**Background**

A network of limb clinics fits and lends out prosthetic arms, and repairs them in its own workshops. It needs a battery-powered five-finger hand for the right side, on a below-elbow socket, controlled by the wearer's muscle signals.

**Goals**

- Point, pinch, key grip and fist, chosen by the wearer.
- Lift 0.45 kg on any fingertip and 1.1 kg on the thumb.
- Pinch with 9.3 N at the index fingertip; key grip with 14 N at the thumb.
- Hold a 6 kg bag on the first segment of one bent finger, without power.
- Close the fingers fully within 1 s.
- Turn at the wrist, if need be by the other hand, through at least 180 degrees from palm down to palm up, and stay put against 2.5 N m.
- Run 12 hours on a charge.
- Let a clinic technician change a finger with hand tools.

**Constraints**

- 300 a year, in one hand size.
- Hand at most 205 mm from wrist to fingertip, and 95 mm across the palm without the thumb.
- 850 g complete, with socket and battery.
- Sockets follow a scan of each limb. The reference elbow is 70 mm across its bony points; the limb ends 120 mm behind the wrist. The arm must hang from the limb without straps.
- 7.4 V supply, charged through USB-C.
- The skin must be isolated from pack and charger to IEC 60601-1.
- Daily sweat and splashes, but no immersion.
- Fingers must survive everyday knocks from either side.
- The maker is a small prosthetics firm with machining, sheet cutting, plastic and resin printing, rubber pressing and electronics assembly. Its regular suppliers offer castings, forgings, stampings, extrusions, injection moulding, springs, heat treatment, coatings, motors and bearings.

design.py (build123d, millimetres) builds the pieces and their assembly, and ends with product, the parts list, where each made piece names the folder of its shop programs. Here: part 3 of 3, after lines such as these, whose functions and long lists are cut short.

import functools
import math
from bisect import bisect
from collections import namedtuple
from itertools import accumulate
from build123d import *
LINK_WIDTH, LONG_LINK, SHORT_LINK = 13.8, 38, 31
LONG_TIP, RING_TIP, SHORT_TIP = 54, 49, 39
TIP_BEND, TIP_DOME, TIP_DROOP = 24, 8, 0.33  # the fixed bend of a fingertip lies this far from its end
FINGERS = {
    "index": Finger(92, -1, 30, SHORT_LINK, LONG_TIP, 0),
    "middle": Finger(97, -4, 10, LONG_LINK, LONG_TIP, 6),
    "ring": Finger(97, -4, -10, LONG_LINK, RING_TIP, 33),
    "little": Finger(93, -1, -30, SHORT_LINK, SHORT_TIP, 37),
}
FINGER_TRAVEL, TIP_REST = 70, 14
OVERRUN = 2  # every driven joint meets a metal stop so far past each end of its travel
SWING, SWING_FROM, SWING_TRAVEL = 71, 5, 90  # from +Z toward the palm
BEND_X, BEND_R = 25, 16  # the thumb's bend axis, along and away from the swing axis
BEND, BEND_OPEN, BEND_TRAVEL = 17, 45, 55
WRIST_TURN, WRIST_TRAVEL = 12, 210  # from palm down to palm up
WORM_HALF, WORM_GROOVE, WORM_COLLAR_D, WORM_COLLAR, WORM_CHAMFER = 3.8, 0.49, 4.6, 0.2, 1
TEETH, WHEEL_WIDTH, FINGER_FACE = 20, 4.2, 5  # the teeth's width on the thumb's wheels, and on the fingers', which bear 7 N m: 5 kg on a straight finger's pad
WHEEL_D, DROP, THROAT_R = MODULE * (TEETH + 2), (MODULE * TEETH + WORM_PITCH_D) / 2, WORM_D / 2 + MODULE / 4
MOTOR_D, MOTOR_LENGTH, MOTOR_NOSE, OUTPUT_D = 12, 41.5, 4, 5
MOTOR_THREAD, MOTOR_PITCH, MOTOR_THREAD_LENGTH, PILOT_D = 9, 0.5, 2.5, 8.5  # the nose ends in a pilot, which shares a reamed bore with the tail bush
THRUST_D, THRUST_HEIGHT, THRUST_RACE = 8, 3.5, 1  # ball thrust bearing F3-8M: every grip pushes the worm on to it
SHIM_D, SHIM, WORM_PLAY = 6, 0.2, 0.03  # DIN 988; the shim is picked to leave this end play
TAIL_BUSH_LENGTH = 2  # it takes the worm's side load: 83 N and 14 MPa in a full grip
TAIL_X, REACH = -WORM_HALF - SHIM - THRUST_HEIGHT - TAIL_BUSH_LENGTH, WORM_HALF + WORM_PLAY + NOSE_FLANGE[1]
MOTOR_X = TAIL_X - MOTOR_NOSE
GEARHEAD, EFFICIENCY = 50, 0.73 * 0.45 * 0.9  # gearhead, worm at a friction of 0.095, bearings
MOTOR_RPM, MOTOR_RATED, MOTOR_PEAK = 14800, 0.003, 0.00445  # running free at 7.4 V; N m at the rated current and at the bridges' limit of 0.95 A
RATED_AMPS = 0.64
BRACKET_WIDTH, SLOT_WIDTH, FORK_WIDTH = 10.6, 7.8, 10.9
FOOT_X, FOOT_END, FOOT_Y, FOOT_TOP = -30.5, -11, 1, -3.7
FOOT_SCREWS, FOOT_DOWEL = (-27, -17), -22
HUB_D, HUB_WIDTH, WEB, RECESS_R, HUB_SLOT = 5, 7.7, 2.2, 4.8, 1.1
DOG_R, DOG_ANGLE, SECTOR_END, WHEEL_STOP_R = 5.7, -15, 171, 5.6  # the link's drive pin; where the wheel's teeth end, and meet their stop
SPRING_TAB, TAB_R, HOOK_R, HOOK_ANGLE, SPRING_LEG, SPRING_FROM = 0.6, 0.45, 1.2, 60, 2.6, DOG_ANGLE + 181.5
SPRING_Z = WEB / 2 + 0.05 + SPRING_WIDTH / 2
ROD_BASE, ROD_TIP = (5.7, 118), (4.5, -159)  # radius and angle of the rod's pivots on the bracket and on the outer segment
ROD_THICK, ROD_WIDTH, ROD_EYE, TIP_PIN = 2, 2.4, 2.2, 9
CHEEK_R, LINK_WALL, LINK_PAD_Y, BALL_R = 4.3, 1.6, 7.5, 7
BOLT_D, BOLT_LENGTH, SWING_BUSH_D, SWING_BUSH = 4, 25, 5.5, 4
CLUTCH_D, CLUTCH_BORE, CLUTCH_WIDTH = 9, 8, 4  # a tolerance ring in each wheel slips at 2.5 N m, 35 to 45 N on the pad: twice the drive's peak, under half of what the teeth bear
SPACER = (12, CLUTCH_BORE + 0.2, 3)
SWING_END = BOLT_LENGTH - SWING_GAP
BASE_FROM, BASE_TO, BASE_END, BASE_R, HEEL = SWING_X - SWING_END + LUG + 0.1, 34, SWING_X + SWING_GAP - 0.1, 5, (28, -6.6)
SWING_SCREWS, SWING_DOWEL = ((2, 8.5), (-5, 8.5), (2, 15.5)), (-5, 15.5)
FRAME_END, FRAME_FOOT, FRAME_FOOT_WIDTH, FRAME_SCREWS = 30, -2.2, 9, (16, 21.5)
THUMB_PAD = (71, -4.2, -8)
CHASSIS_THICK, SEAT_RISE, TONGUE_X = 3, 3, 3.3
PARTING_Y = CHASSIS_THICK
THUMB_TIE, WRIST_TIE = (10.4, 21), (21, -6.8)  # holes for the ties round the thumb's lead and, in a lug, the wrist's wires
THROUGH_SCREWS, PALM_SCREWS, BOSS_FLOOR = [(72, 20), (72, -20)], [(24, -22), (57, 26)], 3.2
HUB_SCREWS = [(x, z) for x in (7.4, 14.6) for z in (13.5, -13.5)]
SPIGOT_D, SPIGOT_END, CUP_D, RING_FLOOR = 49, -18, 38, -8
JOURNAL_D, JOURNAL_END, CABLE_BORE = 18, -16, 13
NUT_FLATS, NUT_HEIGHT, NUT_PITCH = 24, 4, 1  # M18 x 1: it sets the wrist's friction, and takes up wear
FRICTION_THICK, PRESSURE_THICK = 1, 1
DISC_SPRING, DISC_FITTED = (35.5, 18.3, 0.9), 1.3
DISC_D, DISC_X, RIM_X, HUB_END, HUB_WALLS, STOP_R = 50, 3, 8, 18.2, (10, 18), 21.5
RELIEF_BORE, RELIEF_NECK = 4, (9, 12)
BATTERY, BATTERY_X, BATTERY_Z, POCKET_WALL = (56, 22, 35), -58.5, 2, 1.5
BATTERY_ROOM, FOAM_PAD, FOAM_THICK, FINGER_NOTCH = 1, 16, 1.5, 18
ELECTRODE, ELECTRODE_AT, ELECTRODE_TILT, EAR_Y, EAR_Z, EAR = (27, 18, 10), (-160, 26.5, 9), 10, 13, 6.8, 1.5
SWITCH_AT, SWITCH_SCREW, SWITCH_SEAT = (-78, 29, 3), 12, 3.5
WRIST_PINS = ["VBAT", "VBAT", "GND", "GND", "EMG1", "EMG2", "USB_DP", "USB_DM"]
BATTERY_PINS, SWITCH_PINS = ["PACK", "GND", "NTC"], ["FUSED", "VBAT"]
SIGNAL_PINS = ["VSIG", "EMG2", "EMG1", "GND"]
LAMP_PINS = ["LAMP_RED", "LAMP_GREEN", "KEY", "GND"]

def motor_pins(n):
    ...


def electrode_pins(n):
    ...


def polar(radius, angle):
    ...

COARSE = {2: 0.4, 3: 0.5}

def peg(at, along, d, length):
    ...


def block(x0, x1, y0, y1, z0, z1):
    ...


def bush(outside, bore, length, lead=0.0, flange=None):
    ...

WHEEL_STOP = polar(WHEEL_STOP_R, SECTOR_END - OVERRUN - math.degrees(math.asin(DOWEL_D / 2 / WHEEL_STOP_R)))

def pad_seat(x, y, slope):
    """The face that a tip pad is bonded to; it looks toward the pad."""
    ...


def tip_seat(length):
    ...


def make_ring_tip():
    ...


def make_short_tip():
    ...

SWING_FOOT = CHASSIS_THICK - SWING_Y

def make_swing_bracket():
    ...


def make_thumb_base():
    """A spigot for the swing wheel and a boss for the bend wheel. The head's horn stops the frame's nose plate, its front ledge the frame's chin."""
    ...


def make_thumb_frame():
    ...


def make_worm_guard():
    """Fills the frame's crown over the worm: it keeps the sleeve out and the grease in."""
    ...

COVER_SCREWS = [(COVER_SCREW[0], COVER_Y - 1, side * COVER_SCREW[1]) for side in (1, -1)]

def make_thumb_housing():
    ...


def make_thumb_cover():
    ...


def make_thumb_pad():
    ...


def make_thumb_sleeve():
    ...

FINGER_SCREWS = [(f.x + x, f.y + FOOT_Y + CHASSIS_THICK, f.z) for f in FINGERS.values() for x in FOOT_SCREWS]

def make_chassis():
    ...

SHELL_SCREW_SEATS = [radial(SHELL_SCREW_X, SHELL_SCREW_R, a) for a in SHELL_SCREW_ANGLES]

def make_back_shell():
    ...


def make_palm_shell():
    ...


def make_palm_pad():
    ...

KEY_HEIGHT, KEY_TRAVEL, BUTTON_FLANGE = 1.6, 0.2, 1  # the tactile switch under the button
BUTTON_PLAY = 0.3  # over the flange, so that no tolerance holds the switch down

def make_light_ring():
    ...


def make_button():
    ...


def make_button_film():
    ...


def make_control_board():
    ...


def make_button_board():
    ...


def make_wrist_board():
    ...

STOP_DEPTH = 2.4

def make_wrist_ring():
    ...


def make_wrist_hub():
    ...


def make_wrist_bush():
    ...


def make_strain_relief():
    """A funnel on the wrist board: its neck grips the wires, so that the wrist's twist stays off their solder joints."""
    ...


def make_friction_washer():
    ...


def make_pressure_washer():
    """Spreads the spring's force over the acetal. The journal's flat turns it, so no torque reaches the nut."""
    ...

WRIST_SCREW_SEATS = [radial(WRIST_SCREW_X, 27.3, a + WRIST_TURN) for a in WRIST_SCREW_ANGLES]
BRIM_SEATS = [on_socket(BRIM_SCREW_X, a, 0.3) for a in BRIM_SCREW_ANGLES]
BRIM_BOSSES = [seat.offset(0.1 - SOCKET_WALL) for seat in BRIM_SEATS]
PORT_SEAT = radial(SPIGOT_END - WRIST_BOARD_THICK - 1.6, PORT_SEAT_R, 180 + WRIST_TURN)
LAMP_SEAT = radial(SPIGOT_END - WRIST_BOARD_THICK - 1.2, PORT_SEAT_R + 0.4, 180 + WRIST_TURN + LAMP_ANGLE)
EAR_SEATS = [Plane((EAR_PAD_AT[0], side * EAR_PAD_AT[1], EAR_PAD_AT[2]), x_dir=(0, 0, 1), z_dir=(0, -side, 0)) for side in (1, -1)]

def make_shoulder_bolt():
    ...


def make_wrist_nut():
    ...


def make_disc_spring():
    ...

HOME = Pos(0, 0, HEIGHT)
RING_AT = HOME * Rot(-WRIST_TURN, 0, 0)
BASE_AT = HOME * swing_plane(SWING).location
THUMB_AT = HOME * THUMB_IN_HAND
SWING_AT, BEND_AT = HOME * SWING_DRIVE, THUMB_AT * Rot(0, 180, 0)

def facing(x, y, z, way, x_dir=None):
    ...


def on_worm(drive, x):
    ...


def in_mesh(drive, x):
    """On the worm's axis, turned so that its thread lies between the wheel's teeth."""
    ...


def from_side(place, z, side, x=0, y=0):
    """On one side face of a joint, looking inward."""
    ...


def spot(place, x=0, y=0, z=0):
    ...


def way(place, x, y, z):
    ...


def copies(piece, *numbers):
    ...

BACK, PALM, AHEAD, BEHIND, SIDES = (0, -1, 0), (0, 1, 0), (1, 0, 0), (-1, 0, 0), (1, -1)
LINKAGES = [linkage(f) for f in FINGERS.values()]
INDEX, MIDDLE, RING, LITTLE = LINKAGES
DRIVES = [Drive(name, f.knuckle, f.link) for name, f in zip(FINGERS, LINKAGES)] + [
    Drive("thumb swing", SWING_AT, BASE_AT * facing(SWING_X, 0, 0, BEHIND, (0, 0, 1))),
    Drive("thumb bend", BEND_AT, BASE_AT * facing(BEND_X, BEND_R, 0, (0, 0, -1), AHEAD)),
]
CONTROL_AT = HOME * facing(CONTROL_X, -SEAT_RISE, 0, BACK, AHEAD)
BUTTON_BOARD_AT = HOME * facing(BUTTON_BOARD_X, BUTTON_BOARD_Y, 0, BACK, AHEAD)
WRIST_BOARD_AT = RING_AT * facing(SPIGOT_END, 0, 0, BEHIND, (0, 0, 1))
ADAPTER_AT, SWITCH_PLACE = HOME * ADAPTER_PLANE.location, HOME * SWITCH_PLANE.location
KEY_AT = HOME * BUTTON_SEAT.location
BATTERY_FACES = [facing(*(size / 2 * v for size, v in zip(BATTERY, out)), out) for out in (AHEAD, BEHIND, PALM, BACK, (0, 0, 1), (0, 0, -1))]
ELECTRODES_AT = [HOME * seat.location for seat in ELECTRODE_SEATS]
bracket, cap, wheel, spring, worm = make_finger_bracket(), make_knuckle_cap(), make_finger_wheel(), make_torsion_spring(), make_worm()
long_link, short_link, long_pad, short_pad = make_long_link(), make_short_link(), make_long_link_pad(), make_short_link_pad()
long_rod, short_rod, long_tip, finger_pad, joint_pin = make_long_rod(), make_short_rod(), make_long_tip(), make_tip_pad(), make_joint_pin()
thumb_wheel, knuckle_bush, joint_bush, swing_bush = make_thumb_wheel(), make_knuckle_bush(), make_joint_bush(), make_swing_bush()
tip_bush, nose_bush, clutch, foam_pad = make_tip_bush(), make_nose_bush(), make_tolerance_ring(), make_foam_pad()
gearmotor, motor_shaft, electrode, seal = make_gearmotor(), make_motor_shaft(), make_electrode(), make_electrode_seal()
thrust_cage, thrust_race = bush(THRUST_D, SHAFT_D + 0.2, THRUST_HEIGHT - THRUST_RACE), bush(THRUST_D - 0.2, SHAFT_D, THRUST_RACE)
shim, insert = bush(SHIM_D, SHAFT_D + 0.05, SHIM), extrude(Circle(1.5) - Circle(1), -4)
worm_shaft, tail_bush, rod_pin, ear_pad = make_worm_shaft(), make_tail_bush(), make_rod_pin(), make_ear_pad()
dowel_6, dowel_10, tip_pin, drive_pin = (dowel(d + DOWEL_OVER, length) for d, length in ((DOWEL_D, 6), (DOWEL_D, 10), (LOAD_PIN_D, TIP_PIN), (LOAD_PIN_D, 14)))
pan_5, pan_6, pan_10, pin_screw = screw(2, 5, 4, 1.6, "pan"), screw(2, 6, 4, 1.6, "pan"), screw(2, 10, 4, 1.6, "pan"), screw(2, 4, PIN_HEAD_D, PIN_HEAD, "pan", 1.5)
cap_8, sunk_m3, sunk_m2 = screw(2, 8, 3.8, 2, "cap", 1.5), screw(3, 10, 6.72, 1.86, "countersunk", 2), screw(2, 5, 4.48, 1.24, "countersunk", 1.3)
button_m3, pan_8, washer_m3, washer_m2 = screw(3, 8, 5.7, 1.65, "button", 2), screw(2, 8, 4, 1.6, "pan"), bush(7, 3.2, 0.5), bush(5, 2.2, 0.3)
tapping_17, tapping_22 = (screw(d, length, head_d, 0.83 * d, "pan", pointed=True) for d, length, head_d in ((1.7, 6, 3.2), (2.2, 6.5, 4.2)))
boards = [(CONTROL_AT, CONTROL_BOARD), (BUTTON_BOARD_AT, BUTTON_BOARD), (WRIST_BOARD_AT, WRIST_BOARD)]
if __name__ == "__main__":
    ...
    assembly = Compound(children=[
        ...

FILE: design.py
        *[HOME * seat.location * washer_m3 for seat in WRIST_SCREW_SEATS],  # Wrist washer
        *[HOME * seat.offset(0.5).location * button_m3 for seat in WRIST_SCREW_SEATS],  # Wrist screw
        RING_AT * make_wrist_ring(),  # Wrist ring-1
        RING_AT * make_wrist_bush(),  # Wrist bush-1
        WRIST_BOARD_AT * make_wrist_board(),  # Wrist board-1
        HOME * facing(SPIGOT_END, 0, 0, AHEAD) * make_strain_relief(),  # Strain relief-1
        HOME * make_wrist_hub(),  # Wrist hub-1
        HOME * facing(RING_FLOOR, 0, 0, BEHIND) * make_friction_washer(),  # Friction washer-1
        HOME * facing(RING_FLOOR - FRICTION_THICK, 0, 0, BEHIND, PALM) * make_pressure_washer(),  # Pressure washer-1
        HOME * facing(RING_FLOOR - FRICTION_THICK - PRESSURE_THICK, 0, 0, BEHIND) * make_disc_spring(),  # Disc spring-1
        HOME * facing(RING_FLOOR - FRICTION_THICK - PRESSURE_THICK - DISC_FITTED, 0, 0, BEHIND, PALM) * make_wrist_nut(),  # Wrist nut-1
        HOME * facing(0.4 - STOP_DEPTH, -STOP_R, 0, AHEAD) * dowel_10,  # Stop pin-1
        HOME * make_chassis(),  # Chassis-1
        *[HOME * facing(x, CHASSIS_THICK - 0.04, z, PALM) * sunk_m3 for x, z in HUB_SCREWS],  # Chassis screw
        CONTROL_AT * make_control_board(),  # Control board-1
        BUTTON_BOARD_AT * make_button_board(),  # Button board-1
        *[at * Pos(u, v, thick) * pan_5 for at, (_, thick, holes) in boards for u, v in holes],  # Board screw
        KEY_AT * make_light_ring(),  # Light ring-1
        KEY_AT * make_button(),  # Button-1
        KEY_AT * Pos(0, 0, KEY_HEIGHT) * make_button_film(),  # Button film-1
        KEY_AT * (block(-1.5, 1.5, -1.25, 1.25, 0, 1.2) - peg((0, 0, 0.6), (0, 0, 1), 1.55, 1)),  # Key switch-1
        KEY_AT * peg((0, 0, 0.6 + KEY_TRAVEL), (0, 0, 1), 1.5, KEY_HEIGHT - 0.6 - KEY_TRAVEL),  # Key plunger-1
        HOME * make_back_shell(),  # Back shell-1
        *[HOME * facing(x, 0, z, PALM) * insert for x, z in THROUGH_SCREWS],  # Insert
        *[HOME * seat.offset(-0.06).location * sunk_m2 for seat in SHELL_SCREW_SEATS],  # Back screw
        HOME * make_palm_shell(),  # Palm shell-1
        HOME * make_palm_pad(),  # Palm pad-1
        *[HOME * facing(x, PARTING_Y + BOSS_FLOOR, z, PALM) * pan_6 for x, z in PALM_SCREWS],  # Palm screw
        *[HOME * facing(x, PARTING_Y + BOSS_FLOOR, z, PALM) * pan_10 for x, z in THROUGH_SCREWS],  # Through screw
        *[f.knuckle * bracket for f in LINKAGES],  # Finger bracket
        *[HOME * facing(*at, PALM) * cap_8 for at in FINGER_SCREWS],  # Bracket screw
        *[SWING_AT * facing(x, SWING_FOOT - CHASSIS_THICK, z, BACK) * cap_8 for x, z in SWING_SCREWS],  # Bracket screw
        *[f.knuckle * facing(FOOT_DOWEL, FOOT_Y + 2.5, 0, BACK) * dowel_6 for f in LINKAGES],  # Bracket dowel
        SWING_AT * facing(SWING_DOWEL[0], SWING_FOOT - 2.5, SWING_DOWEL[1], PALM) * dowel_6,  # Bracket dowel-5
        *[f.knuckle * Pos(0, -DROP) * cap for f in LINKAGES],  # Knuckle cap
        *[from_side(f.knuckle, BRACKET_WIDTH / 2, side) * knuckle_bush for f in LINKAGES for side in SIDES],  # Knuckle bush
        *[on_worm(d, MOTOR_X) * gearmotor for d in DRIVES],  # Gearmotor
        *[in_mesh(d, MOTOR_X) * motor_shaft for d in DRIVES],  # Motor shaft
        *[in_mesh(d, 0) * worm_shaft for d in DRIVES],  # Worm shaft
        *[on_worm(d, TAIL_X) * tail_bush for d in DRIVES],  # Tail bush
        *[on_worm(d, TAIL_X + TAIL_BUSH_LENGTH) * thrust_cage for d in DRIVES],  # Thrust bearing
        *[on_worm(d, -WORM_HALF - SHIM - THRUST_RACE) * thrust_race for d in DRIVES],  # Thrust race
        *[on_worm(d, -WORM_HALF - SHIM) * shim for d in DRIVES],  # Worm shim
        *[in_mesh(d, 0) * worm for d in DRIVES],  # Worm
        *[on_worm(d, WORM_HALF + WORM_PLAY) * nose_bush for d in DRIVES],  # Nose bush
        *[f.link * wheel for f in LINKAGES],  # Finger wheel
        *[f.knuckle * Pos(*WHEEL_STOP, -5) * dowel_10 for f in LINKAGES],  # Wheel stop pin
        *[f.link * Pos(0, 0, side * SPRING_Z) * Rot(0, 0, SPRING_FROM) * spring for f in LINKAGES for side in SIDES],  # Torsion spring
        *[f.link * long_link for f in (MIDDLE, RING)],  # Long link
        *[f.link * short_link for f in (INDEX, LITTLE)],  # Short link
        *[f.link * long_pad for f in (MIDDLE, RING)],  # Long link pad
        *[f.link * short_pad for f in (INDEX, LITTLE)],  # Short link pad
        *[f.link * Pos(*polar(DOG_R, DOG_ANGLE), -7) * drive_pin for f in LINKAGES],  # Drive pin
        *[f.rod * Pos(0, 0, -ROD_THICK / 2) * long_rod for f in (MIDDLE, RING)],  # Long rod
        *[f.rod * Pos(0, 0, -ROD_THICK / 2) * short_rod for f in (INDEX, LITTLE)],  # Short rod
        *[f.rod * Pos(0, 0, -BRACKET_WIDTH / 2) * rod_pin for f in LINKAGES],  # Rod pin
        *[f.tip * Pos(*polar(*ROD_TIP), -TIP_PIN / 2) * tip_pin for f in LINKAGES],  # Tip pin
        *[f.tip * long_tip for f in (INDEX, MIDDLE)],  # Long tip
        RING.tip * make_ring_tip(),  # Ring tip-1
        LITTLE.tip * make_short_tip(),  # Short tip-1
        *[f.tip * tip_seat(sizes.tip).location * finger_pad for f, sizes in zip(LINKAGES, FINGERS.values())],  # Tip pad
        *[from_side(f.tip, BRACKET_WIDTH / 2, side) * tip_bush for f in LINKAGES for side in SIDES],  # Tip bush
        *[from_side(THUMB_AT, BRACKET_WIDTH / 2, side) * joint_bush for side in SIDES],  # Joint bush
        *[from_side(at, LINK_WIDTH / 2, -1) * joint_pin for at in [f.link for f in LINKAGES] + [f.tip for f in LINKAGES] + [THUMB_AT]],  # Joint pin
        *[at * Pos(0, 0, LINK_WIDTH / 2 + 0.05) * pin_screw for at in [f.link for f in LINKAGES] + [f.tip for f in LINKAGES] + [THUMB_AT]],  # Pin screw
        SWING_AT * make_swing_bracket(),  # Swing bracket-1
        SWING_AT * Pos(0, 0, SWING_END) * make_shoulder_bolt(),  # Shoulder bolt-1
        BASE_AT * make_thumb_base(),  # Thumb base-1
        *[BASE_AT * facing(x, 0, 0, inward) * swing_bush for x, inward in ((BASE_FROM, AHEAD), (BASE_END, BEHIND))],  # Swing bush
        *[d.wheel * thumb_wheel for d in DRIVES[4:]],  # Thumb wheel
        *[from_side(d.wheel, CLUTCH_WIDTH / 2, 1) * clutch for d in DRIVES[4:]],  # Tolerance ring
        BASE_AT * Pos(BEND_X, BEND_R, WHEEL_WIDTH / 2) * bush(*SPACER),  # Wheel spacer-1
        BEND_AT * make_worm_guard(),  # Worm guard-1
        BEND_AT * make_thumb_frame(),  # Thumb frame-1
        THUMB_AT * make_thumb_housing(),  # Thumb housing-1
        *[THUMB_AT * facing(x, 0.1, 0, PALM) * sunk_m2 for x in FRAME_SCREWS],  # Thumb screw
        THUMB_AT * make_thumb_cover(),  # Thumb cover-1
        *[THUMB_AT * facing(*at, BACK) * tapping_17 for at in COVER_SCREWS],  # Cover screw
        THUMB_AT * pad_seat(*THUMB_PAD).location * make_thumb_pad(),  # Thumb pad-1
        HOME * make_thumb_sleeve(),  # Thumb sleeve-1
    ])

    # ---- Bodies, joints, joins and the order of assembly
    def put(names, toward=None, travel=12, **more):
        names = [names] if isinstance(names, str) else names
        return {"put": names, **({"from": list(toward), "travel": travel} if toward else {}), **more}

    up, down = (0, 0, 1), (0, 0, -1)
    bodies = {
        "socket": ["Inner socket-1", "Outer socket-1"],
        "palm": ["Wrist hub-1", "Friction washer-1", "Pressure washer-1", "Disc spring-1", "Wrist nut-1", "Stop pin-1", "Chassis-1", "Control board-1", "Button board-1", "Light ring-1",
                 "Button film-1", "Key switch-1", "Back shell-1", "Palm shell-1", "Palm pad-1", "Swing bracket-1", "Shoulder bolt-1", "Thumb sleeve-1", *copies("Chassis screw", 1, 2, 3, 4),
                 *copies("Board screw", *range(1, 7)), *copies("Bracket screw", *range(1, 12)), *copies("Bracket dowel", *range(1, 6)),
                 *(c for piece in ("Insert", "Back screw", "Palm screw", "Through screw") for c in copies(piece, 1, 2))],
        "button": ["Button-1", "Key plunger-1"],  # the button only lies on the plunger, and lifts off it within its play
        "thumb base": ["Thumb base-1", "Wheel spacer-1", *(c for piece in ("Thumb wheel", "Tolerance ring", "Swing bush", "Joint bush") for c in copies(piece, 1, 2))],
        "thumb": ["Thumb frame-1", "Worm guard-1", "Thumb housing-1", "Thumb cover-1", "Thumb pad-1", "Joint pin-9", "Pin screw-9", *copies("Thumb screw", 1, 2), *copies("Cover screw", 1, 2)],
    }
    wrist_range = [-WRIST_TURN - WRIST_TRAVEL / 2, WRIST_TRAVEL / 2 - WRIST_TURN]
    joints = [
        {"name": "wrist", "type": "hinge", "on": "socket", "moves": "palm", "at": spot(HOME), "axis": AHEAD, "range": wrist_range, "holds_by": ["Friction washer-1", "Wrist ring-1"]},
        {"name": "button", "type": "slide", "on": "palm", "moves": "button", "at": spot(KEY_AT), "axis": PALM, "range": [-BUTTON_PLAY, KEY_TRAVEL]},
        {"name": "thumb swing", "type": "hinge", "on": "palm", "moves": "thumb base", "at": spot(BASE_AT, BEND_X), "axis": BEHIND, "range": [SWING_FROM - SWING, SWING_FROM + SWING_TRAVEL - SWING]},
        {"name": "thumb bend", "type": "hinge", "on": "thumb base", "moves": "thumb", "at": spot(THUMB_AT), "axis": way(THUMB_AT, *up), "range": [-BEND, BEND_TRAVEL - BEND]},
    ]

    # The shoulder bolt and all screws in tapped metal also have thread-locker
    joins = [["Wrist bush-1", "Wrist ring-1", "press"], ["Stop pin-1", "Wrist hub-1", "press"], ["Bracket dowel-5", "Swing bracket-1", "press"], ["Joint pin-9", "Thumb frame-1", "press"],
             ["Thumb pad-1", "Thumb housing-1", "glue"], ["Worm guard-1", "Thumb frame-1", "glue"], ["Key switch-1", "Button board-1", "solder"], ["Strain relief-1", "Wrist board-1", "glue"],
             ["Light ring-1", "Back shell-1", "glue"], ["Button film-1", "Light ring-1", "glue"],
             ["Wrist nut-1", "Wrist hub-1", "glue"],  # medium thread-locker
             ["Port cap-1", "Outer socket-1", "glue"],  # by its stud only
             ["Palm pad-1", "Palm shell-1", "glue"],  # along its rear edge only: it folds back off the fingers' screws
             ["Thumb sleeve-1", "Palm shell-1", "snap"],  # its cuff snaps on to the thumb's neck, which is another body
             *([c, host, "press"] for inserts, host in ((copies("Insert", 1, 2), "Back shell-1"), (copies("Brim insert", 1, 2, 3), "Inner socket-1")) for c in inserts),  # knurled, and melted in
             *([c, "Inner socket-1", "glue"] for c in copies("Ear pad", 1, 2)), ["Light pipe-1", "Outer socket-1", "glue"],
             *([c, "Thumb base-1", "press"] for piece in ("Tolerance ring", "Swing bush", "Joint bush") for c in copies(piece, 1, 2)),
             *([f"Thumb wheel-{n}", f"Tolerance ring-{n}", "press"] for n in (1, 2))]
    joins += [[c, "Battery-1", "glue"] for c in copies("Foam pad", *range(1, 7))]
    stops = [{"joint": "wrist", "at": end, "between": ["Stop pin-1", "Wrist ring-1"]} for end in wrist_range]
    stops += [{"joint": joint["name"], "at": end + side * OVERRUN, "between": ["Thumb base-1", other]}
              for joint, other in zip(joints[2:], ("Swing bracket-1", "Thumb frame-1")) for end, side in zip(joint["range"], (-1, 1))]
    loops, couples, springs, drives, drive_steps, groups = [], [], [], [], [], []

    carriers = [*copies("Finger bracket", 1, 2, 3, 4), "Swing bracket-1", "Thumb frame-1"]
    wheels, ratio = [*copies("Finger wheel", 1, 2, 3, 4), *copies("Thumb wheel", 1, 2)], GEARHEAD * TEETH
    for n, (d, carrier, its_wheel) in enumerate(zip(DRIVES, carriers, wheels), 1):
        on, motor, bearing = "thumb" if carrier in bodies["thumb"] else "palm", [f"Gearmotor-{n}", f"Motor shaft-{n}"], [f"Thrust bearing-{n}", f"Thrust race-{n}"]
        bodies[on] += [motor[0], bearing[0], f"Nose bush-{n}", f"Tail bush-{n}"]
        bodies[f"{d.name} worm"] = [f"Worm-{n}", f"Worm shaft-{n}", motor[1], bearing[1], f"Worm shim-{n}"]
        joins += [[f"Nose bush-{n}", carrier, "press"], [f"Tail bush-{n}", carrier, "glue"], [motor[0], carrier, "glue"]]  # medium thread-locker; the motor is screwed home on its shoulder
        joints.append({"name": f"{d.name} worm", "type": "hinge", "on": on, "moves": f"{d.name} worm", "at": spot(on_worm(d, 0)), "axis": way(d.at, *AHEAD)})
        couples.append({"follows": f"{d.name} worm", "drive": d.name, "ratio": -TEETH, "between": [f"Worm-{n}", its_wheel]})
        drives.append({"joint": d.name, "by": motor, "rated": round(MOTOR_RATED * ratio * EFFICIENCY, 2), "peak": round(MOTOR_PEAK * ratio * EFFICIENCY, 2), "speed": round(6 * MOTOR_RPM / ratio)})
        groups.append({"group": f"{d.name} motor", "steps": [put(motor), *(put(c, way(d.at, *AHEAD), 18) for c in (f"Worm shaft-{n}", f"Tail bush-{n}", bearing, f"Worm shim-{n}"))]})
        drive_steps.append([put(f"Nose bush-{n}", path=[way(d.at, -3, 0, 0), way(d.at, 0, -12, 0)]), put(f"Worm-{n}", way(d.at, *BACK)), put(f"@{d.name} motor", way(d.at, *BEHIND), 45)])

    links = ["Short link-1", "Long link-1", "Long link-2", "Short link-2"]
    tips = ["Long tip-1", "Long tip-2", "Ring tip-1", "Short tip-1"]
    for n, ((name, sizes), f, link, tip) in enumerate(zip(FINGERS.items(), LINKAGES, links, tips), 1):
        rod, pad, base = link.replace("link", "rod"), link.replace("link", "link pad"), f"Finger bracket-{n}"
        base_bushes, tip_bushes, its_springs = (copies(piece, 2 * n - 1, 2 * n) for piece in ("Knuckle bush", "Tip bush", "Torsion spring"))
        bodies["palm"] += [base, f"Knuckle cap-{n}", f"Rod pin-{n}", f"Wheel stop pin-{n}", *base_bushes]
        bodies[f"{name} wheel"] = [f"Finger wheel-{n}", *its_springs]  # free on its pin; the springs hold the link on its dog, but for a knock or a flick
        bodies[f"{name} link"] = [link, pad, f"Drive pin-{n}", *copies("Joint pin", n, n + 4), *copies("Pin screw", n, n + 4)]
        bodies[f"{name} tip"] = [tip, f"Tip pad-{n}", f"Tip pin-{n}", *tip_bushes]
        bodies[f"{name} rod"] = [rod]
        joints += [{"name": name, "type": "hinge", "on": "palm", "moves": f"{name} wheel", "at": spot(f.knuckle), "axis": up, "range": [-sizes.flex, FINGER_TRAVEL - sizes.flex], "after": {f"{name} fold": 0}},
                   {"name": f"{name} fold", "type": "hinge", "on": f"{name} wheel", "moves": f"{name} link", "at": spot(f.knuckle), "axis": up,
                    "range": [0, FINGER_TRAVEL], "after": {name: -sizes.flex}, "holds_by": "load"},
                   {"name": f"{name} tip", "type": "hinge", "on": f"{name} link", "moves": f"{name} tip", "at": spot(f.tip), "axis": up},
                   {"name": f"{name} rod", "type": "hinge", "on": f"{name} tip", "moves": f"{name} rod", "at": spot(f.tip, *polar(*ROD_TIP)), "axis": up}]
        stops += [{"joint": f"{name} fold", "at": end, "between": [f"Drive pin-{n}", other]} for end, other in ((0, f"Finger wheel-{n}"), (FINGER_TRAVEL + OVERRUN, base))]
        springs += [{"copy": c, "from": [f"{name} wheel", spot(f.link, *polar(HUB_D / 2, SPRING_FROM), side * SPRING_Z)], "to": [f"{name} link", spot(f.link, *polar(DOG_R, DOG_ANGLE + 12), side * SPRING_Z)]}
                    for c, side in zip(its_springs, SIDES)]
        loops.append({"between": [f"{name} rod", "palm"], "at": spot(f.rod), "axis": up})
        joins += [*([c, base, "press"] for c in [*base_bushes, f"Rod pin-{n}", f"Wheel stop pin-{n}", f"Bracket dowel-{n}"]), *([c, tip, "press"] for c in [*tip_bushes, f"Tip pin-{n}"]),
                  *([c, link, "press"] for c in [f"Drive pin-{n}", *copies("Joint pin", n, n + 4)]),
                  [f"Knuckle cap-{n}", base, "glue"], [pad, link, "glue"], [f"Tip pad-{n}", tip, "glue"]]
        groups += [
            {"group": f"{name} wheel", "steps": [put(f"Finger wheel-{n}"), put(its_springs[0], up), put(its_springs[1], down)]},
            {"group": f"{name} first link", "steps": [put(link), put(f"Drive pin-{n}", up, 18)]},
            {"group": f"{name} outer segment", "steps": [put(tip), put(tip_bushes[0], up), put(tip_bushes[1], down), put(f"Tip pad-{n}", way(f.tip, *PALM)),
                                                       put(rod, way(f.rod, *BEHIND)), put(f"Tip pin-{n}", up)]},
            {"group": f"{name} finger", "steps": [
                put(base), put(base_bushes[0], up), put(base_bushes[1], down), put(f"Bracket dowel-{n}", PALM), *drive_steps[n - 1],
                put(f"@{name} wheel", PALM, 18), put(f"Wheel stop pin-{n}", up, 15),
                put(f"@{name} outer segment", way(f.link, *PALM), 25), put(f"Rod pin-{n}", up, 15),
                put(f"@{name} first link", way(f.link, *polar(1, max(DOG_ANGLE, -sizes.flex)), 0), 20,
                    aside={c: way(f.link, 0, 25, 0) for c in [rod, *bodies[f"{name} tip"]]}),  # swung out on the rod's pin
                put(f"Joint pin-{n}", down, 18), put(f"Pin screw-{n}", up), put(f"Joint pin-{n + 4}", down, 18), put(f"Pin screw-{n + 4}", up),
                put(pad, way(f.link, *PALM)), put(f"Knuckle cap-{n}", BACK)]},
        ]

    order = [
        *groups,
        {"group": "thumb root", "steps": [
            put("Thumb base-1"), put("Swing bush-1", BEHIND), put("Swing bush-2", AHEAD), put("Joint bush-1", way(THUMB_AT, *up)), put("Joint bush-2", way(THUMB_AT, *down)),
            put("Tolerance ring-1", AHEAD), put("Thumb wheel-1", AHEAD), *(put(c, way(BASE_AT, *up)) for c in ("Tolerance ring-2", "Thumb wheel-2", "Wheel spacer-1"))]},
        {"group": "swing drive", "steps": [put("Swing bracket-1"), put("Bracket dowel-5", BACK), *drive_steps[4], put("@thumb root", PALM, 20), put("Shoulder bolt-1", BEHIND, 40)]},
        {"group": "thumb drive", "steps": [
            put("Thumb frame-1"), *drive_steps[5], put("Worm guard-1", way(THUMB_AT, *BACK)), put("Thumb housing-1", way(THUMB_AT, *PALM), 25), put(copies("Thumb screw", 1, 2), way(THUMB_AT, *PALM)),
            put("Thumb pad-1", way(THUMB_AT, *PALM))]},
        {"group": "button unit", "steps": [put("Button board-1"), put(["Key switch-1", "Key plunger-1"], BACK)]},
        {"group": "wrist unit", "steps": [put("Wrist board-1"), put("Strain relief-1", AHEAD)]},
        {"group": "back cover", "steps": [put("Back shell-1"), put(copies("Insert", 1, 2), PALM), put("Light ring-1", PALM, 35), put("Button-1", PALM, 35), put("Button film-1", PALM, 35)]},
        {"group": "hand", "steps": [
            put("Wrist ring-1"), put("Wrist bush-1", AHEAD), put("Wrist hub-1", AHEAD, 20), put("Stop pin-1", AHEAD, 25), put("Friction washer-1", BEHIND), put("Pressure washer-1", BEHIND),
            put("Disc spring-1", BEHIND), put("Wrist nut-1", BEHIND), put("Chassis-1", PALM, 30), put(copies("Chassis screw", 1, 2, 3, 4), PALM, 35),
            put("@swing drive", PALM, 30), put(copies("Bracket screw", 9, 10, 11), BACK, 35),
            put("Control board-1", BACK, 30), put(copies("Board screw", 1, 2, 3, 4), BACK, 30), put("@wrist unit", BEHIND, 20), put(copies("Board screw", 7, 8, 9, 10), BEHIND),
            *(step for n, name in enumerate(FINGERS, 1) for step in (put(f"@{name} finger", BACK, 70), put(copies("Bracket screw", 2 * n - 1, 2 * n), PALM))),
            put("@button unit", BACK), put(copies("Board screw", 5, 6), BACK),
            put("Palm shell-1", PALM, 45), put(copies("Palm screw", 1, 2), PALM, 30), put("Palm pad-1", PALM),
            put("@thumb drive", way(THUMB_AT, *BACK), 25), put("Joint pin-9", way(THUMB_AT, *down), 18), put("Pin screw-9", way(THUMB_AT, *up)),
            put("Thumb cover-1", path=[way(THUMB_AT, -2.5, 0, 0), way(THUMB_AT, 0, -15, 0)]), put(copies("Cover screw", 1, 2), way(THUMB_AT, *BACK)),
            put("@back cover", BACK, 35),
            *(put(f"Back screw-{n}", seat.z_dir) for n, seat in enumerate(SHELL_SCREW_SEATS, 1)), put(copies("Through screw", 1, 2), PALM, 20),
            put("Thumb sleeve-1", along="Thumb housing-1")]},
        {"group": "padded battery", "steps": [put("Battery-1"), *(put(f"Foam pad-{n}", way(face, *up)) for n, face in enumerate(BATTERY_FACES, 1))]},
        {"group": "forearm shell", "steps": [put("Outer socket-1"), put("Power switch-1", path=[[0, -10, 0], [-185, 0, 0]]), put(copies("Switch washer", 1, 2), PALM), put(copies("Switch screw", 1, 2), PALM),
                                             put("Port cap-1", PORT_SEAT.z_dir), put("Light pipe-1", LAMP_SEAT.z_dir)]},
        put("Inner socket-1"), *(put(f"Brim insert-{n}", boss.z_dir) for n, boss in enumerate(BRIM_BOSSES, 1)), *(put(f"Ear pad-{n}", seat.z_dir) for n, seat in enumerate(EAR_SEATS, 1)),
        *(put(names, way(at, *up), 20) for n, at in enumerate(ELECTRODES_AT, 1) for names in (f"Electrode O-ring-{n}", f"Electrode-{n}", copies("Electrode screw", 2 * n - 1, 2 * n))),
        put("Adapter board-1", BACK), put(copies("Adapter screw", 1, 2), BACK), put("@padded battery", AHEAD, 62), put("Battery clamp-1", AHEAD), put(copies("Clamp screw", 1, 2), AHEAD),
        put("@forearm shell", path=[[50, 0, -3], [140, 0, -5]]), *(put(f"{piece}-{n}", seat.z_dir) for n, seat in enumerate(BRIM_SEATS, 1) for piece in ("Brim washer", "Brim screw")),
        put("@hand", AHEAD, 25),
        *(put(f"{piece}-{n}", seat.z_dir) for n, seat in enumerate(WRIST_SCREW_SEATS, 1) for piece in ("Wrist washer", "Wrist screw")),
    ]

    palm_down, palm_up = -90, 90

    def grip(*flexes, swing, bend, fold=0, seconds=1, **more):
        """fold: a knock bends the fingers off their dogs."""
        return {"move": {**{name: flex - f.flex for (name, f), flex in zip(FINGERS.items(), flexes)}, **{f"{name} fold": fold for name in FINGERS},
                         "thumb swing": swing - SWING, "thumb bend": bend - BEND, **more}, "seconds": seconds}

    # ---- Wiring
    # PACK: 7.4 V from the battery, through the resettable fuse on the wrist board and the power switch, which cuts every drive.
    # VBAT: 7.4 V, 5.9 A at most: six bridges on the control board, each limited to 0.95 A.
    # VSIG: 7.4 V for the adapter board, behind a resettable fuse of 0.1 A that guards its thin wires.
    # +3V3: one regulator on the control board (0.1 A: controller, radio, six encoders, lamps), and a converter on the adapter board (25 mA: the isolator).
    # ARM_3V3, ARM_GND: the electrodes' own supply. Nothing but a 5 kV isolator crosses the 7 mm between them and the pack's side of the adapter board.
    # VBUS: 5 V, 1.2 A from the USB-C socket to the charger on the wrist board, which reads the pack's thermistor (NTC).
    # VBUS also turns VSIG off, and the charger drives the lamp beside the port. VBAT stays the pack's own voltage, which the controller reads and shows on the light ring.
    # USB_DP, USB_DM: logged data from the controller to the USB-C socket, with a TVS array at the socket.
    # Motor n and its encoder share one lead to plug J(n + 1) of the control board; the worms hold, so there are no brakes.
    def hand(x, y, z):
        return spot(HOME, x, y, z)

    def lead(on, at, out, row, pitch):
        return {"on": on, "by": "lead", "at": at, "out": list(out), "row": list(row), "pitch": pitch}

    def plug(board_name, ref, **more):
        return {"board": f"{board_name} board-1", "ref": ref, **more}

    def harness(name, after, a, b, via, nets, wires, holds=None, **run):
        return {"name": name, "after": after, "ends": {"a": a, "b": b}, "holds": holds or {}, "runs": [{"via": ["a", *via, "b"], **run}],
                "wires": [[net, f"a.{pin}", f"b.{pin}", *wire] for pin, (net, wire) in enumerate(zip(nets, wires), 1)]}

    def cores(size, colours, amps):
        return [(f"{size} {colour}", amps) for colour in colours.split()]

    thumb_holds = {"motor": {"tie": "Gearmotor-6", "at": spot(THUMB_AT, 34, -18.4), "along": way(THUMB_AT, *BEHIND)},
                   "base": {"tie": "Thumb base-1", "at": spot(BASE_AT, 23, 6.5, -6.5), "along": way(BASE_AT, *BACK)},
                   "chassis": {"tie": "Chassis-1", "at": hand(THUMB_TIE[0] - 2.9, 2, THUMB_TIE[1] + 3.4), "along": [0.73, 0, 0.68]}}
    motor_ways = [
        [26, hand(30.5, -14, 27), hand(25, -16, 19)],
        [16, hand(34.5, -16, 10)],
        [16, hand(34.5, -16, -10)],
        [27, hand(31.5, -14, -27), hand(25, -16, -19)],
        [31, hand(37, 6, -37.5), hand(36, -2.5, -36.5), hand(35, -5.2, -30)],
        [35, spot(THUMB_AT, 59.5, -13.3, 2.3), spot(THUMB_AT, 54, -16.4, 5), spot(THUMB_AT, 43, -18, 2.5), "motor",
         61, spot(THUMB_AT, 11, -18.7, 2.5), spot(THUMB_AT, 4, -14, 8.5), spot(THUMB_AT, -2.5, -4, 9), "base",
         58, hand(23, 18, 10.5), hand(17, 9, 6), hand(8, 6, 10), hand(4.5, 5, 17), "chassis",
         37, hand(16, -1, 30), hand(28, -5.2, 32), hand(34.5, -5.2, 29.5)],
    ]
    wrist_way = [10, "neck", 76, hand(4, 2, 1), hand(8, 11, -1), hand(12, 19, -7), hand(21, 21, -11), hand(28, 14, -8), "chassis",  # a loop of loose wires in the palm takes the wrist's turn
                 29, hand(12, 3.5, -3), hand(7.5, -2.5, -2)]
    motor_cores = [cores("AWG30 flex", "red black", RATED_AMPS) + cores("AWG32 flex", f"orange brown yellow {mark}", 0.01) for mark in ("green", "blue", "violet", "grey", "white", "pink")]
    fine, heavy = "AWG30 silicone", "AWG20 silicone"
    harnesses = [
        *(harness(f"{d.name.capitalize()} motor", after, lead(f"Gearmotor-{n}", spot(on_worm(d, MOTOR_X - MOTOR_LENGTH)), way(d.at, *BEHIND), way(d.at, *up), 0.7),
                  plug("Control", f"J{n + 1}", keyed="by the colour of the sixth wire"), via, motor_pins(n), motor_cores[n - 1], thumb_holds if "motor" in via else None)
          for n, (d, via, after) in enumerate(zip(DRIVES, motor_ways, [*(f"@{name} finger" for name in FINGERS), "Control board-1", "Pin screw-9"]), 1)),
        harness("Button", "@button unit", plug("Button", "J1"), plug("Control", "J8"), [17, hand(39, -19.5, 0)], LAMP_PINS, cores("AWG32 flex", "red green white black", 0.02)),
        harness("Wrist", "@wrist unit", plug("Wrist", "J4", by="solder", out=AHEAD, after="Wrist board-1"), plug("Control", "J1"), wrist_way, WRIST_PINS,
                cores("AWG24 silicone", "red red black black", 2) + cores("AWG28 silicone", "yellow blue green white", 0.01),
                {"neck": {"by": "Strain relief-1", "at": hand(SPIGOT_END + sum(RELIEF_NECK) / 2, 0, 0), "along": AHEAD},
                 "chassis": {"tie": "Chassis-1", "at": hand(WRIST_TIE[0], CHASSIS_THICK + 2.3, WRIST_TIE[1] + 3), "along": BEHIND}}),
        harness("Battery", "Battery clamp-1", lead("Battery-1", hand(BATTERY_X - BATTERY_ROOM, 0, -9), AHEAD, PALM, 2), plug("Wrist", "J1"),
                [80, hand(-50, 8, -6), hand(-49, 17, 6), hand(-48, 10, 19), hand(-45, 0, 19)], BATTERY_PINS, cores(heavy, "red black", 4) + cores("AWG22 silicone", "white", 0.01)),
        harness("Power switch", "@forearm shell", lead("Power switch-1", spot(SWITCH_PLACE, 16, 0, -5), AHEAD, PALM, 2), plug("Wrist", "J2"),
                [85, hand(-42, 22, 0), hand(-30, 15, -8), hand(-40, 11, -18), hand(-50, 3, -19)], SWITCH_PINS, cores(heavy, "red orange", 4)),
        harness("Signals", "Adapter board-1", plug("Adapter", "J3", keyed="by a label at each end"), plug("Wrist", "J3", keyed="by a label at each end"),
                [84, hand(-51, -19, 6), hand(-44, -14, 17), hand(-41, -10, 3), hand(-40, -16, -12), hand(-35, -20, -3)],
                SIGNAL_PINS, cores(fine, "red blue yellow black", 0.01), cover="twisted"),
        *(harness(f"Electrode {n}", "Adapter board-1", lead(f"Electrode-{n}", spot(at, ELECTRODE[0] / 2, 4, 8.2), way(at, *AHEAD), way(at, *PALM), 0.9),
                  plug("Adapter", f"J{n}", keyed="by the colour of the signal wire"), via, electrode_pins(n), cores(fine, f"red {colour} black", 0.01), cover="twisted")
          for n, (at, colour, via) in enumerate(zip(ELECTRODES_AT, ("yellow", "blue"), (
              [37, hand(-130, -27, 10)], [98, hand(-132, 26, -3), hand(-128, 15, -20), hand(-128, -2, -25), hand(-127, -18.5, -16), hand(-122, -21.7, -4)])), 1)),
    ]
    def made(names, material, finish, **more):
        return {name: {"folder": name.lower().replace(" ", "_"), "material": material, "finish": finish, **more} for name in names.split(", ")}

    def bought(names, what, **more):
        return {name: {"bought": what, **more} for name in names.split(", ")}

    def thread(male, d, pitch, start, end):
        return {"male": male, "d": d, "pitch": pitch, "from": start, "to": end}

    grey, grey_rubber = "#4a4d4b paint", "#4a4d4b rubber"
    motor_name = f"coreless DC gear motor 12 mm 7.4 V 4.7 W {GEARHEAD}:1 with magnetic encoder, piloted nose and hollow output for a 3 mm D-shaft"
    product = {
        "name": "Myoelectric prosthetic hand on a forearm socket",
        "yearly": 300,
        "pieces": {
            **made("Outer socket", "PA12", "#1b2f78 paint"),
            **made("Inner socket, Battery clamp, Strain relief, Worm guard", "PA12", "#d8d4cc plastic"),
            **made("Back shell, Palm shell, Thumb housing, Thumb cover, Long tip, Ring tip, Short tip", "PA12", grey),
            **made("Button", "resin", "#3d3f3e plastic"),
            **made("Light ring", "resin", "#ff4050 plastic"),
            **made("Button film", "PET", "clear", flexible=True),
            **made("Ear pad", "foam", "#d8d4cc rubber"),
            **made("Port cap", "rubber NBR", "black rubber"),
            **made("Knuckle cap", "PA12", "#1c1d1f paint"),
            **made("Thumb sleeve", "rubber CR", grey_rubber),  # 35 Shore A
            **made("Palm pad, Long link pad, Short link pad", "rubber NBR", grey_rubber),
            **made("Tip pad, Thumb pad", "rubber NBR", "#585c64 rubber"),
            **made("Long link, Short link", "stainless steel 316", "blackened steel"),
            **made("Long rod, Short rod", "nickel silver", "nickel silver"),
            **made("Joint pin", "stainless steel 17-4PH", "stainless steel"),
            **made("Worm shaft, Rod pin", "stainless steel 420", "stainless steel"),
            **made("Wrist ring, Wrist hub", "aluminium 6061-T6", "aluminium"),
            **made("Chassis, Finger bracket, Swing bracket, Thumb base, Thumb frame", "aluminium 7075-T6", "aluminium"),
            **made("Worm", "case-hardening steel 16MnCr5", "polished steel"),
            **made("Finger wheel, Thumb wheel, Knuckle bush, Tip bush, Joint bush, Swing bush, Nose bush, Tail bush", "phosphor bronze", "bronze"),
            **made("Torsion spring", "spring steel", "blackened steel", flexible=True),
            **made("Pressure washer", "stainless steel 304", "stainless steel"),
            **made("Wrist bush, Friction washer", "acetal (POM)", "black plastic"),
            **made("Control board, Button board, Wrist board, Adapter board", "FR4", "green plastic"),
            **bought("Gearmotor", motor_name, material="steel", finish="nickel steel", grams=26, threads=[thread(True, MOTOR_THREAD, MOTOR_PITCH, [0, 0, 0], [0, 0, MOTOR_NOSE])]),
            **bought("Motor shaft", motor_name, material="steel", finish="steel", grams=0.9),
            **bought("Thrust bearing, Thrust race", "thrust ball bearing F3-8M 3 x 8 x 3.5", material="steel", finish="steel"),
            **bought("Worm shim", "shim ring DIN 988 3 x 6 x 0.2", material="steel", finish="steel", grams=0.03),
            **bought("Tolerance ring", "tolerance ring 8 x 9 x 4, stainless, slip torque 2.5 N m", material="stainless spring steel 301", finish="stainless steel", grams=0.2),
            **bought("Wheel spacer", "nylon spacer 8.2 x 12 x 3", material="PA6", finish="white plastic", grams=0.2),
            **bought("Key switch, Key plunger", "tactile switch B3U-1000P 3 x 2.5 x 1.6, 12 V 50 mA, 1.5 N", material="plastic", finish="black plastic"),
            **bought("Battery", "lithium polymer battery 2S 7.4 V 2200 mAh with protection, balancer and 100k thermistor", material="plastic", finish="#c8ccd0 plastic", grams=90),
            **bought("Light pipe", "panel light pipe 2.8 x 3", material="PC", finish="clear", grams=0.03),
            **bought("Foam pad", "self-adhesive foam pad 16 x 16 x 1.5", material="foam", finish="black rubber", grams=0.1),
            **bought("Electrode", "myoelectric skin electrode 27 x 18 x 10 with amplifier, 3.3 V", material="plastic", finish="#77797c plastic", grams=4.4),
            **bought("Power switch", "latching push-button power switch 12 V 6 A with leads", material="plastic", finish="black plastic", grams=7,
                     threads=[thread(False, 2, COARSE[2], [side * SWITCH_SCREW, 0, 0], [side * SWITCH_SCREW, 0, -5.5]) for side in SIDES]),
            **bought("Shoulder bolt", f"precision shoulder screw {BOLT_D} x {BOLT_LENGTH}, M3, stainless", material="stainless steel", finish="stainless steel", grams=3.6,
                     threads=[thread(True, 3, COARSE[3], [0, 0, -BOLT_LENGTH], [0, 0, -BOLT_LENGTH - 4])]),
            **bought("Pin screw", "wafer-head socket screw M2x4, stainless, with thread-locking patch", material="stainless steel", finish="stainless steel", grams=0.2,
                     threads=[thread(True, 2, COARSE[2], [0, 0, 0], [0, 0, -4])]),
            **bought("Disc spring", "disc spring DIN 2093 C 35.5 x 18.3 x 0.9, free height 2.05", material="spring steel", finish="blackened steel", grams=5.1),
            **bought("Wrist nut", "thin hexagon nut M18 x 1, 24 across flats, stainless", material="stainless steel", finish="stainless steel", grams=8,
                     threads=[thread(False, JOURNAL_D, NUT_PITCH, [0, 0, 0], [0, 0, NUT_HEIGHT])]),
            **bought("Electrode O-ring", "silicone O-ring 26 x 1.5", material="silicone", finish="#d8d4cc rubber", grams=0.2),
            **bought("Bracket dowel", "hardened oversize dowel pin 2.02 x 6, stainless", material="stainless steel 420", finish="stainless steel", grams=0.15),
            **bought("Tip pin", f"hardened oversize dowel pin 2.52 x {TIP_PIN}, stainless", material="stainless steel 420", finish="stainless steel", grams=0.35),
            **bought("Stop pin, Wheel stop pin", "hardened oversize dowel pin 2.02 x 10, stainless", material="stainless steel 420", finish="stainless steel", grams=0.25),
            **bought("Drive pin", "hardened oversize dowel pin 2.52 x 14, stainless", material="stainless steel 420", finish="stainless steel", grams=0.54),
            **bought("Wrist screw", "ISO7380 M3x8", finish="stainless steel"),
            **bought("Wrist washer, Brim washer", "ISO7089 M3", finish="stainless steel"),
            **bought("Switch washer", "ISO7089 M2", finish="stainless steel"),
            **bought("Switch screw", "ISO7045 M2x8", finish="stainless steel"),
            **bought("Chassis screw", "ISO10642 M3x10"),
            **bought("Back screw, Thumb screw", "ISO10642 M2x5", finish="blackened steel"),
            **bought("Bracket screw", "ISO4762 M2x8"),
            **bought("Board screw", "ISO7045 M2x5"),
            **bought("Palm screw", "ISO7045 M2x6"),
            **bought("Through screw", "ISO7045 M2x10"),
            **bought("Insert", "INSERT M2x4"),
            **bought("Cover screw", "TAPPING 1.7x6"),
            **bought("Clamp screw, Electrode screw, Adapter screw", "TAPPING 2.2x6.5"),
            **bought("Brim insert", "INSERT M3x4"),
            **bought("Brim screw", "ISO7380 M3x6", finish="stainless steel"),
        },
        "bodies": bodies,
        "joins": joins,
        "joints": joints,
        "stops": stops,
        "springs": springs,
        "loops": loops,
        "couples": couples,
        "drives": drives,
        "bends": [*(["Thumb sleeve-1", c] for c in ("Thumb base-1", "Thumb wheel-2", "Wheel spacer-1", "Thumb frame-1", "Worm guard-1")),
                  *(["Thumb sleeve-1", c] for c in ("Worm-6", "Worm shaft-6", "Motor shaft-6")),  # through their guard, as the thumb swings
                  *(["Button film-1", c] for c in bodies["button"])],
        "slings": [["Thumb sleeve-1", "palm", "thumb"]],  # a rubber bellows whose folds pay out over the thumb's whole travel
        "tools": [*({"on": tip, "at": spot(f.tip, sizes.tip - TIP_DOME, 10), "payload_kg": 0.45} for tip, f, sizes in zip(tips, LINKAGES, FINGERS.values())),
                  {"on": "Thumb housing-1", "at": spot(THUMB_AT, THUMB_PAD[0]), "payload_kg": 1.1}],
        "harnesses": harnesses,
        "order": order,
        # The wrist has no motor: the wearer's other hand turns it.
        "show": [{"light": True, "seconds": 0.3}, grip(0, 0, 0, 0, swing=20, bend=0), *(grip(0, 0, 0, 0, swing=20, bend=0, fold=fold, seconds=0.3) for fold in (20, 0)),
                 grip(37.5, 44.5, 0, 0, swing=88, bend=24), grip(0, 0, 0, 0, swing=80, bend=5, wrist=palm_down), grip(70, 70, 70, 70, swing=80, bend=10, wrist=palm_down),
                 grip(0, 70, 70, 70, swing=35, bend=28, wrist=15), grip(0, 0, 0, 0, swing=20, bend=0, wrist=palm_up),
                 grip(*(f.flex for f in FINGERS.values()), swing=SWING, bend=BEND, wrist=0)],
        "spec": {"grams": 850,
                 "volts": 7.4, "run_hours": 12,
                 "loads": [{"on": "Long link-2", "newtons": 59, "way": way(RING.link, *BACK), "at": spot(RING.link, LONG_LINK / 2, CHEEK_R)},  # 6 kg on one bent finger
                           {"on": "Long tip-1", "newtons": 9.3, "way": way(INDEX.tip, *BACK), "at": spot(INDEX.tip, LONG_TIP - TIP_DOME, 5)},  # pinch
                           {"on": "Thumb housing-1", "newtons": 14, "way": way(THUMB_AT, *BACK), "at": spot(THUMB_AT, *THUMB_PAD[:2])}]},  # key grip
        "stands": False,
        "mounted": ["Inner socket-1"],  # worn on the forearm; its padded ears close in above the elbow's epicondyles and carry it
    }
